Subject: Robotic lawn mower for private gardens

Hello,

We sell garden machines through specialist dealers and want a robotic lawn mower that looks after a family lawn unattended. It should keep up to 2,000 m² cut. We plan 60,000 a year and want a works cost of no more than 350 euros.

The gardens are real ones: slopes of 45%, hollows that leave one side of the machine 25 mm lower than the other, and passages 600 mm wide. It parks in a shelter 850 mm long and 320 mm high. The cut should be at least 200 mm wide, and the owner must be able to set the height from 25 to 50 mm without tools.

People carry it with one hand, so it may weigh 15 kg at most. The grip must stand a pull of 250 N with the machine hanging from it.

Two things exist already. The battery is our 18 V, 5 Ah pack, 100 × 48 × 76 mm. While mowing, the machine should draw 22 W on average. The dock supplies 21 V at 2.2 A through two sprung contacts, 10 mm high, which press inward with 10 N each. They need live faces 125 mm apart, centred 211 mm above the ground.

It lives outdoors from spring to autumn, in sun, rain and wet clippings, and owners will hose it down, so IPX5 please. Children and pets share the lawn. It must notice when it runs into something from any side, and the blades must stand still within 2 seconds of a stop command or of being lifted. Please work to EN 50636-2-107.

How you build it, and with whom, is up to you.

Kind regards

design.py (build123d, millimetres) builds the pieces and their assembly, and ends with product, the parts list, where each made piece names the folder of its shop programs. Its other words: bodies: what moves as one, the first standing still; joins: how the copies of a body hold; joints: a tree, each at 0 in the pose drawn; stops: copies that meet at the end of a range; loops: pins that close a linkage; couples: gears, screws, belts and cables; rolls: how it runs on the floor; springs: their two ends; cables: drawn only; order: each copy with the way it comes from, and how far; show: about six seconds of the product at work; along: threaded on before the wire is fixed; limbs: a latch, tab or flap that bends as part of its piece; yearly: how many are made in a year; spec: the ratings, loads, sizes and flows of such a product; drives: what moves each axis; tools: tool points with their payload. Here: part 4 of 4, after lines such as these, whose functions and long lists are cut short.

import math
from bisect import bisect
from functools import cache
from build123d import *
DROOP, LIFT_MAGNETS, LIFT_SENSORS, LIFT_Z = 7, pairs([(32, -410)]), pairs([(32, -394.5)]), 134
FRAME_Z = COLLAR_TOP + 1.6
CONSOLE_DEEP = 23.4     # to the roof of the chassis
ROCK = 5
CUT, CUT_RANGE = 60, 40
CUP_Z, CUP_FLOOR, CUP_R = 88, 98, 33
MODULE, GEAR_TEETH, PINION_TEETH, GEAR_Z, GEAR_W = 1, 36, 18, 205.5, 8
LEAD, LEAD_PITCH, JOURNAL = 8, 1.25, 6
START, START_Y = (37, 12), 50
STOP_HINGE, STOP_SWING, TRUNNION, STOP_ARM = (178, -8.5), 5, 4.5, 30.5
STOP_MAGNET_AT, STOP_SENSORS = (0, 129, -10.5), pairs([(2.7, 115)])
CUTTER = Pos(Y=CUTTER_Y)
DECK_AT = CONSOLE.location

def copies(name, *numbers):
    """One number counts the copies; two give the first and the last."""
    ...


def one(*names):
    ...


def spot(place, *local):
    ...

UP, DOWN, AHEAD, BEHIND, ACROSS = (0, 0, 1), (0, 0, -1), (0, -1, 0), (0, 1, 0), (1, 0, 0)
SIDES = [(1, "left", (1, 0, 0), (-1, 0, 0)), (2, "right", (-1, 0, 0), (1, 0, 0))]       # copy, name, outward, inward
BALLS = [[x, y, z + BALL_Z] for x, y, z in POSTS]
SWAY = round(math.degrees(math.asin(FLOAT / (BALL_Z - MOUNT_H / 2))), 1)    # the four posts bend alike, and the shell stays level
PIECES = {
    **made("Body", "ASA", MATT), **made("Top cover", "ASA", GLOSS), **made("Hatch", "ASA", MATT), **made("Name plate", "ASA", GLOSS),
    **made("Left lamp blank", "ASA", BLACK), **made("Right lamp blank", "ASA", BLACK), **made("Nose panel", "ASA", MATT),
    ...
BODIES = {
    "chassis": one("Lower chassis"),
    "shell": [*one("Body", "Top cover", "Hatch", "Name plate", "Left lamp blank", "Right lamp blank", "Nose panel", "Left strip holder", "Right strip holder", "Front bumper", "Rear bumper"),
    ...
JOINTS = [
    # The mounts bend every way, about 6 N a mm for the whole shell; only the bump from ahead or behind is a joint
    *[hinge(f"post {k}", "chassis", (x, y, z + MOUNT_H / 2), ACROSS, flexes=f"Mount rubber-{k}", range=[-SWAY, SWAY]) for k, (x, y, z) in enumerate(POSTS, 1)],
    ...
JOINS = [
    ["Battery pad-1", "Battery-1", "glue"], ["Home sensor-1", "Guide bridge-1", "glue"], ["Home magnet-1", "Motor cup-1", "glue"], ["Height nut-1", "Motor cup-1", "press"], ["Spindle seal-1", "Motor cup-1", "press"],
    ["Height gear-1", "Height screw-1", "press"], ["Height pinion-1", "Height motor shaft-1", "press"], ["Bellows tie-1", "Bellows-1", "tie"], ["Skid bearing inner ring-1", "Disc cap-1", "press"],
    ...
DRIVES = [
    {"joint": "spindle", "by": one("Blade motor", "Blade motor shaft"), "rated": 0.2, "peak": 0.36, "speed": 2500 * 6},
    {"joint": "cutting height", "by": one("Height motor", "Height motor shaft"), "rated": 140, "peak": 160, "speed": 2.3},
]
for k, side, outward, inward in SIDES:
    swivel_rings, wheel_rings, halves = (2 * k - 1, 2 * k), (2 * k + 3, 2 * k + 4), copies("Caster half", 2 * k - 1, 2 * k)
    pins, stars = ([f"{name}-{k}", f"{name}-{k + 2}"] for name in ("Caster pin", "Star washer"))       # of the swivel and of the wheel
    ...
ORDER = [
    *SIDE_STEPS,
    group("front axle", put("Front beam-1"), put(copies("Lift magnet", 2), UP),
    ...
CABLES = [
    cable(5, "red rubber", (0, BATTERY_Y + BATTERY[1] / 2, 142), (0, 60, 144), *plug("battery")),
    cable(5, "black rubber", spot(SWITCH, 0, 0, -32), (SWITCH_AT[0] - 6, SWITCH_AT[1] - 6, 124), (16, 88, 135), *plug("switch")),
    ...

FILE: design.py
product = {
    "name": "Robotic lawn mower",
    "yearly": 60000,
    "pieces": PIECES,
    "bodies": BODIES,
    "joins": JOINS,
    "joints": JOINTS,
    "stops": [*[{"joint": "post 1", "at": end, "between": one("Body", "Upper chassis")} for end in (-SWAY, SWAY)],
              *[{"joint": "beam bushes", "at": end, "between": one("Front beam", "Lower chassis")} for end in (-ROCK, ROCK)],
              *[{"joint": "beam", "at": end, "between": one("Front beam", "Beam bush")} for end in (-DROOP, 0)],
              {"joint": "stop button", "at": STOP_SWING, "between": one("Stop button", "Upper chassis")}, {"joint": "stop button", "at": 0, "between": one("Stop button", "Console")}],
    "couples": [{"follows": "height screw", "drive": "cutting height", "ratio": -360 / LEAD_PITCH, "between": one("Height screw", "Height nut")},
                {"follows": "height motor", "drive": "height screw", "ratio": -GEAR_TEETH / PINION_TEETH, "between": one("Height pinion", "Height gear")}],
    "springs": [{"copy": "Stop spring-1", "from": ["chassis", spot(DECK_AT, *STOP_MAGNET_AT[:2], -CONSOLE_DEEP)], "to": ["stop button", spot(DECK_AT, *STOP_MAGNET_AT)]},
                {"copy": "Bellows-1", "from": ["chassis", spot(CUTTER, 0, 0, FRAME_Z)], "to": ["cutting height", spot(CUTTER, 0, 0, CUP_Z)]}],
    "limbs": [{"name": "start key", "of": "Start key-1", "box": [[-START[0] / 2 - 0.1, -START[1] / 2, -6], [START[0] / 2 + 0.1, START[1] / 2 + 0.1, 5]],
               "at": spot(DECK_AT, 0, START_Y - START[1] / 2, 0), "axis": list(ACROSS), "range": [-5, 0]}],
    "loops": [{"between": ["shell", f"post {k}"], "type": "ball", "at": BALLS[k - 1], "axis": list(ACROSS)} for k in (2, 3, 4)],
    "drives": DRIVES,
    "tools": [{"on": "Blade disc-1", "at": spot(CUTTER, 0, 0, CUT), "payload_kg": 0}],
    "rolls": {"along": list(AHEAD), "wheels": [["left wheel", "Tyre-1"], ["right wheel", "Tyre-2"], ["left caster", *copies("Caster half", 2)], ["right caster", *copies("Caster half", 3, 4)]]},
    "cables": CABLES,
    "order": ORDER,
    "show": [{"move": {"jog wheel": 180, "cutting height": -30}, "seconds": 1.5},
             {"move": {"roll": 600, "spindle": 1800}, "seconds": 3, "steady": True},
             {"move": {"post 1": -SWAY}, "seconds": 0.3},
             {"move": {"post 1": 0, "roll": 300, "spindle": 2880, "left swivel": 180, "right swivel": 180}, "seconds": 1.5},
             {"move": {"stop button": STOP_SWING}, "seconds": 0.4}],
    "spec": {"size": [750, 540, 280], "grams": 12800, "volts": 18, "watts": 22,
             "loads": [{"on": "Handle-1", "newtons": 250, "way": list(BEHIND)}, *[{"joint": f"{side} wheel", "newton_metres": 9} for _, side, *_ in SIDES]]},
}
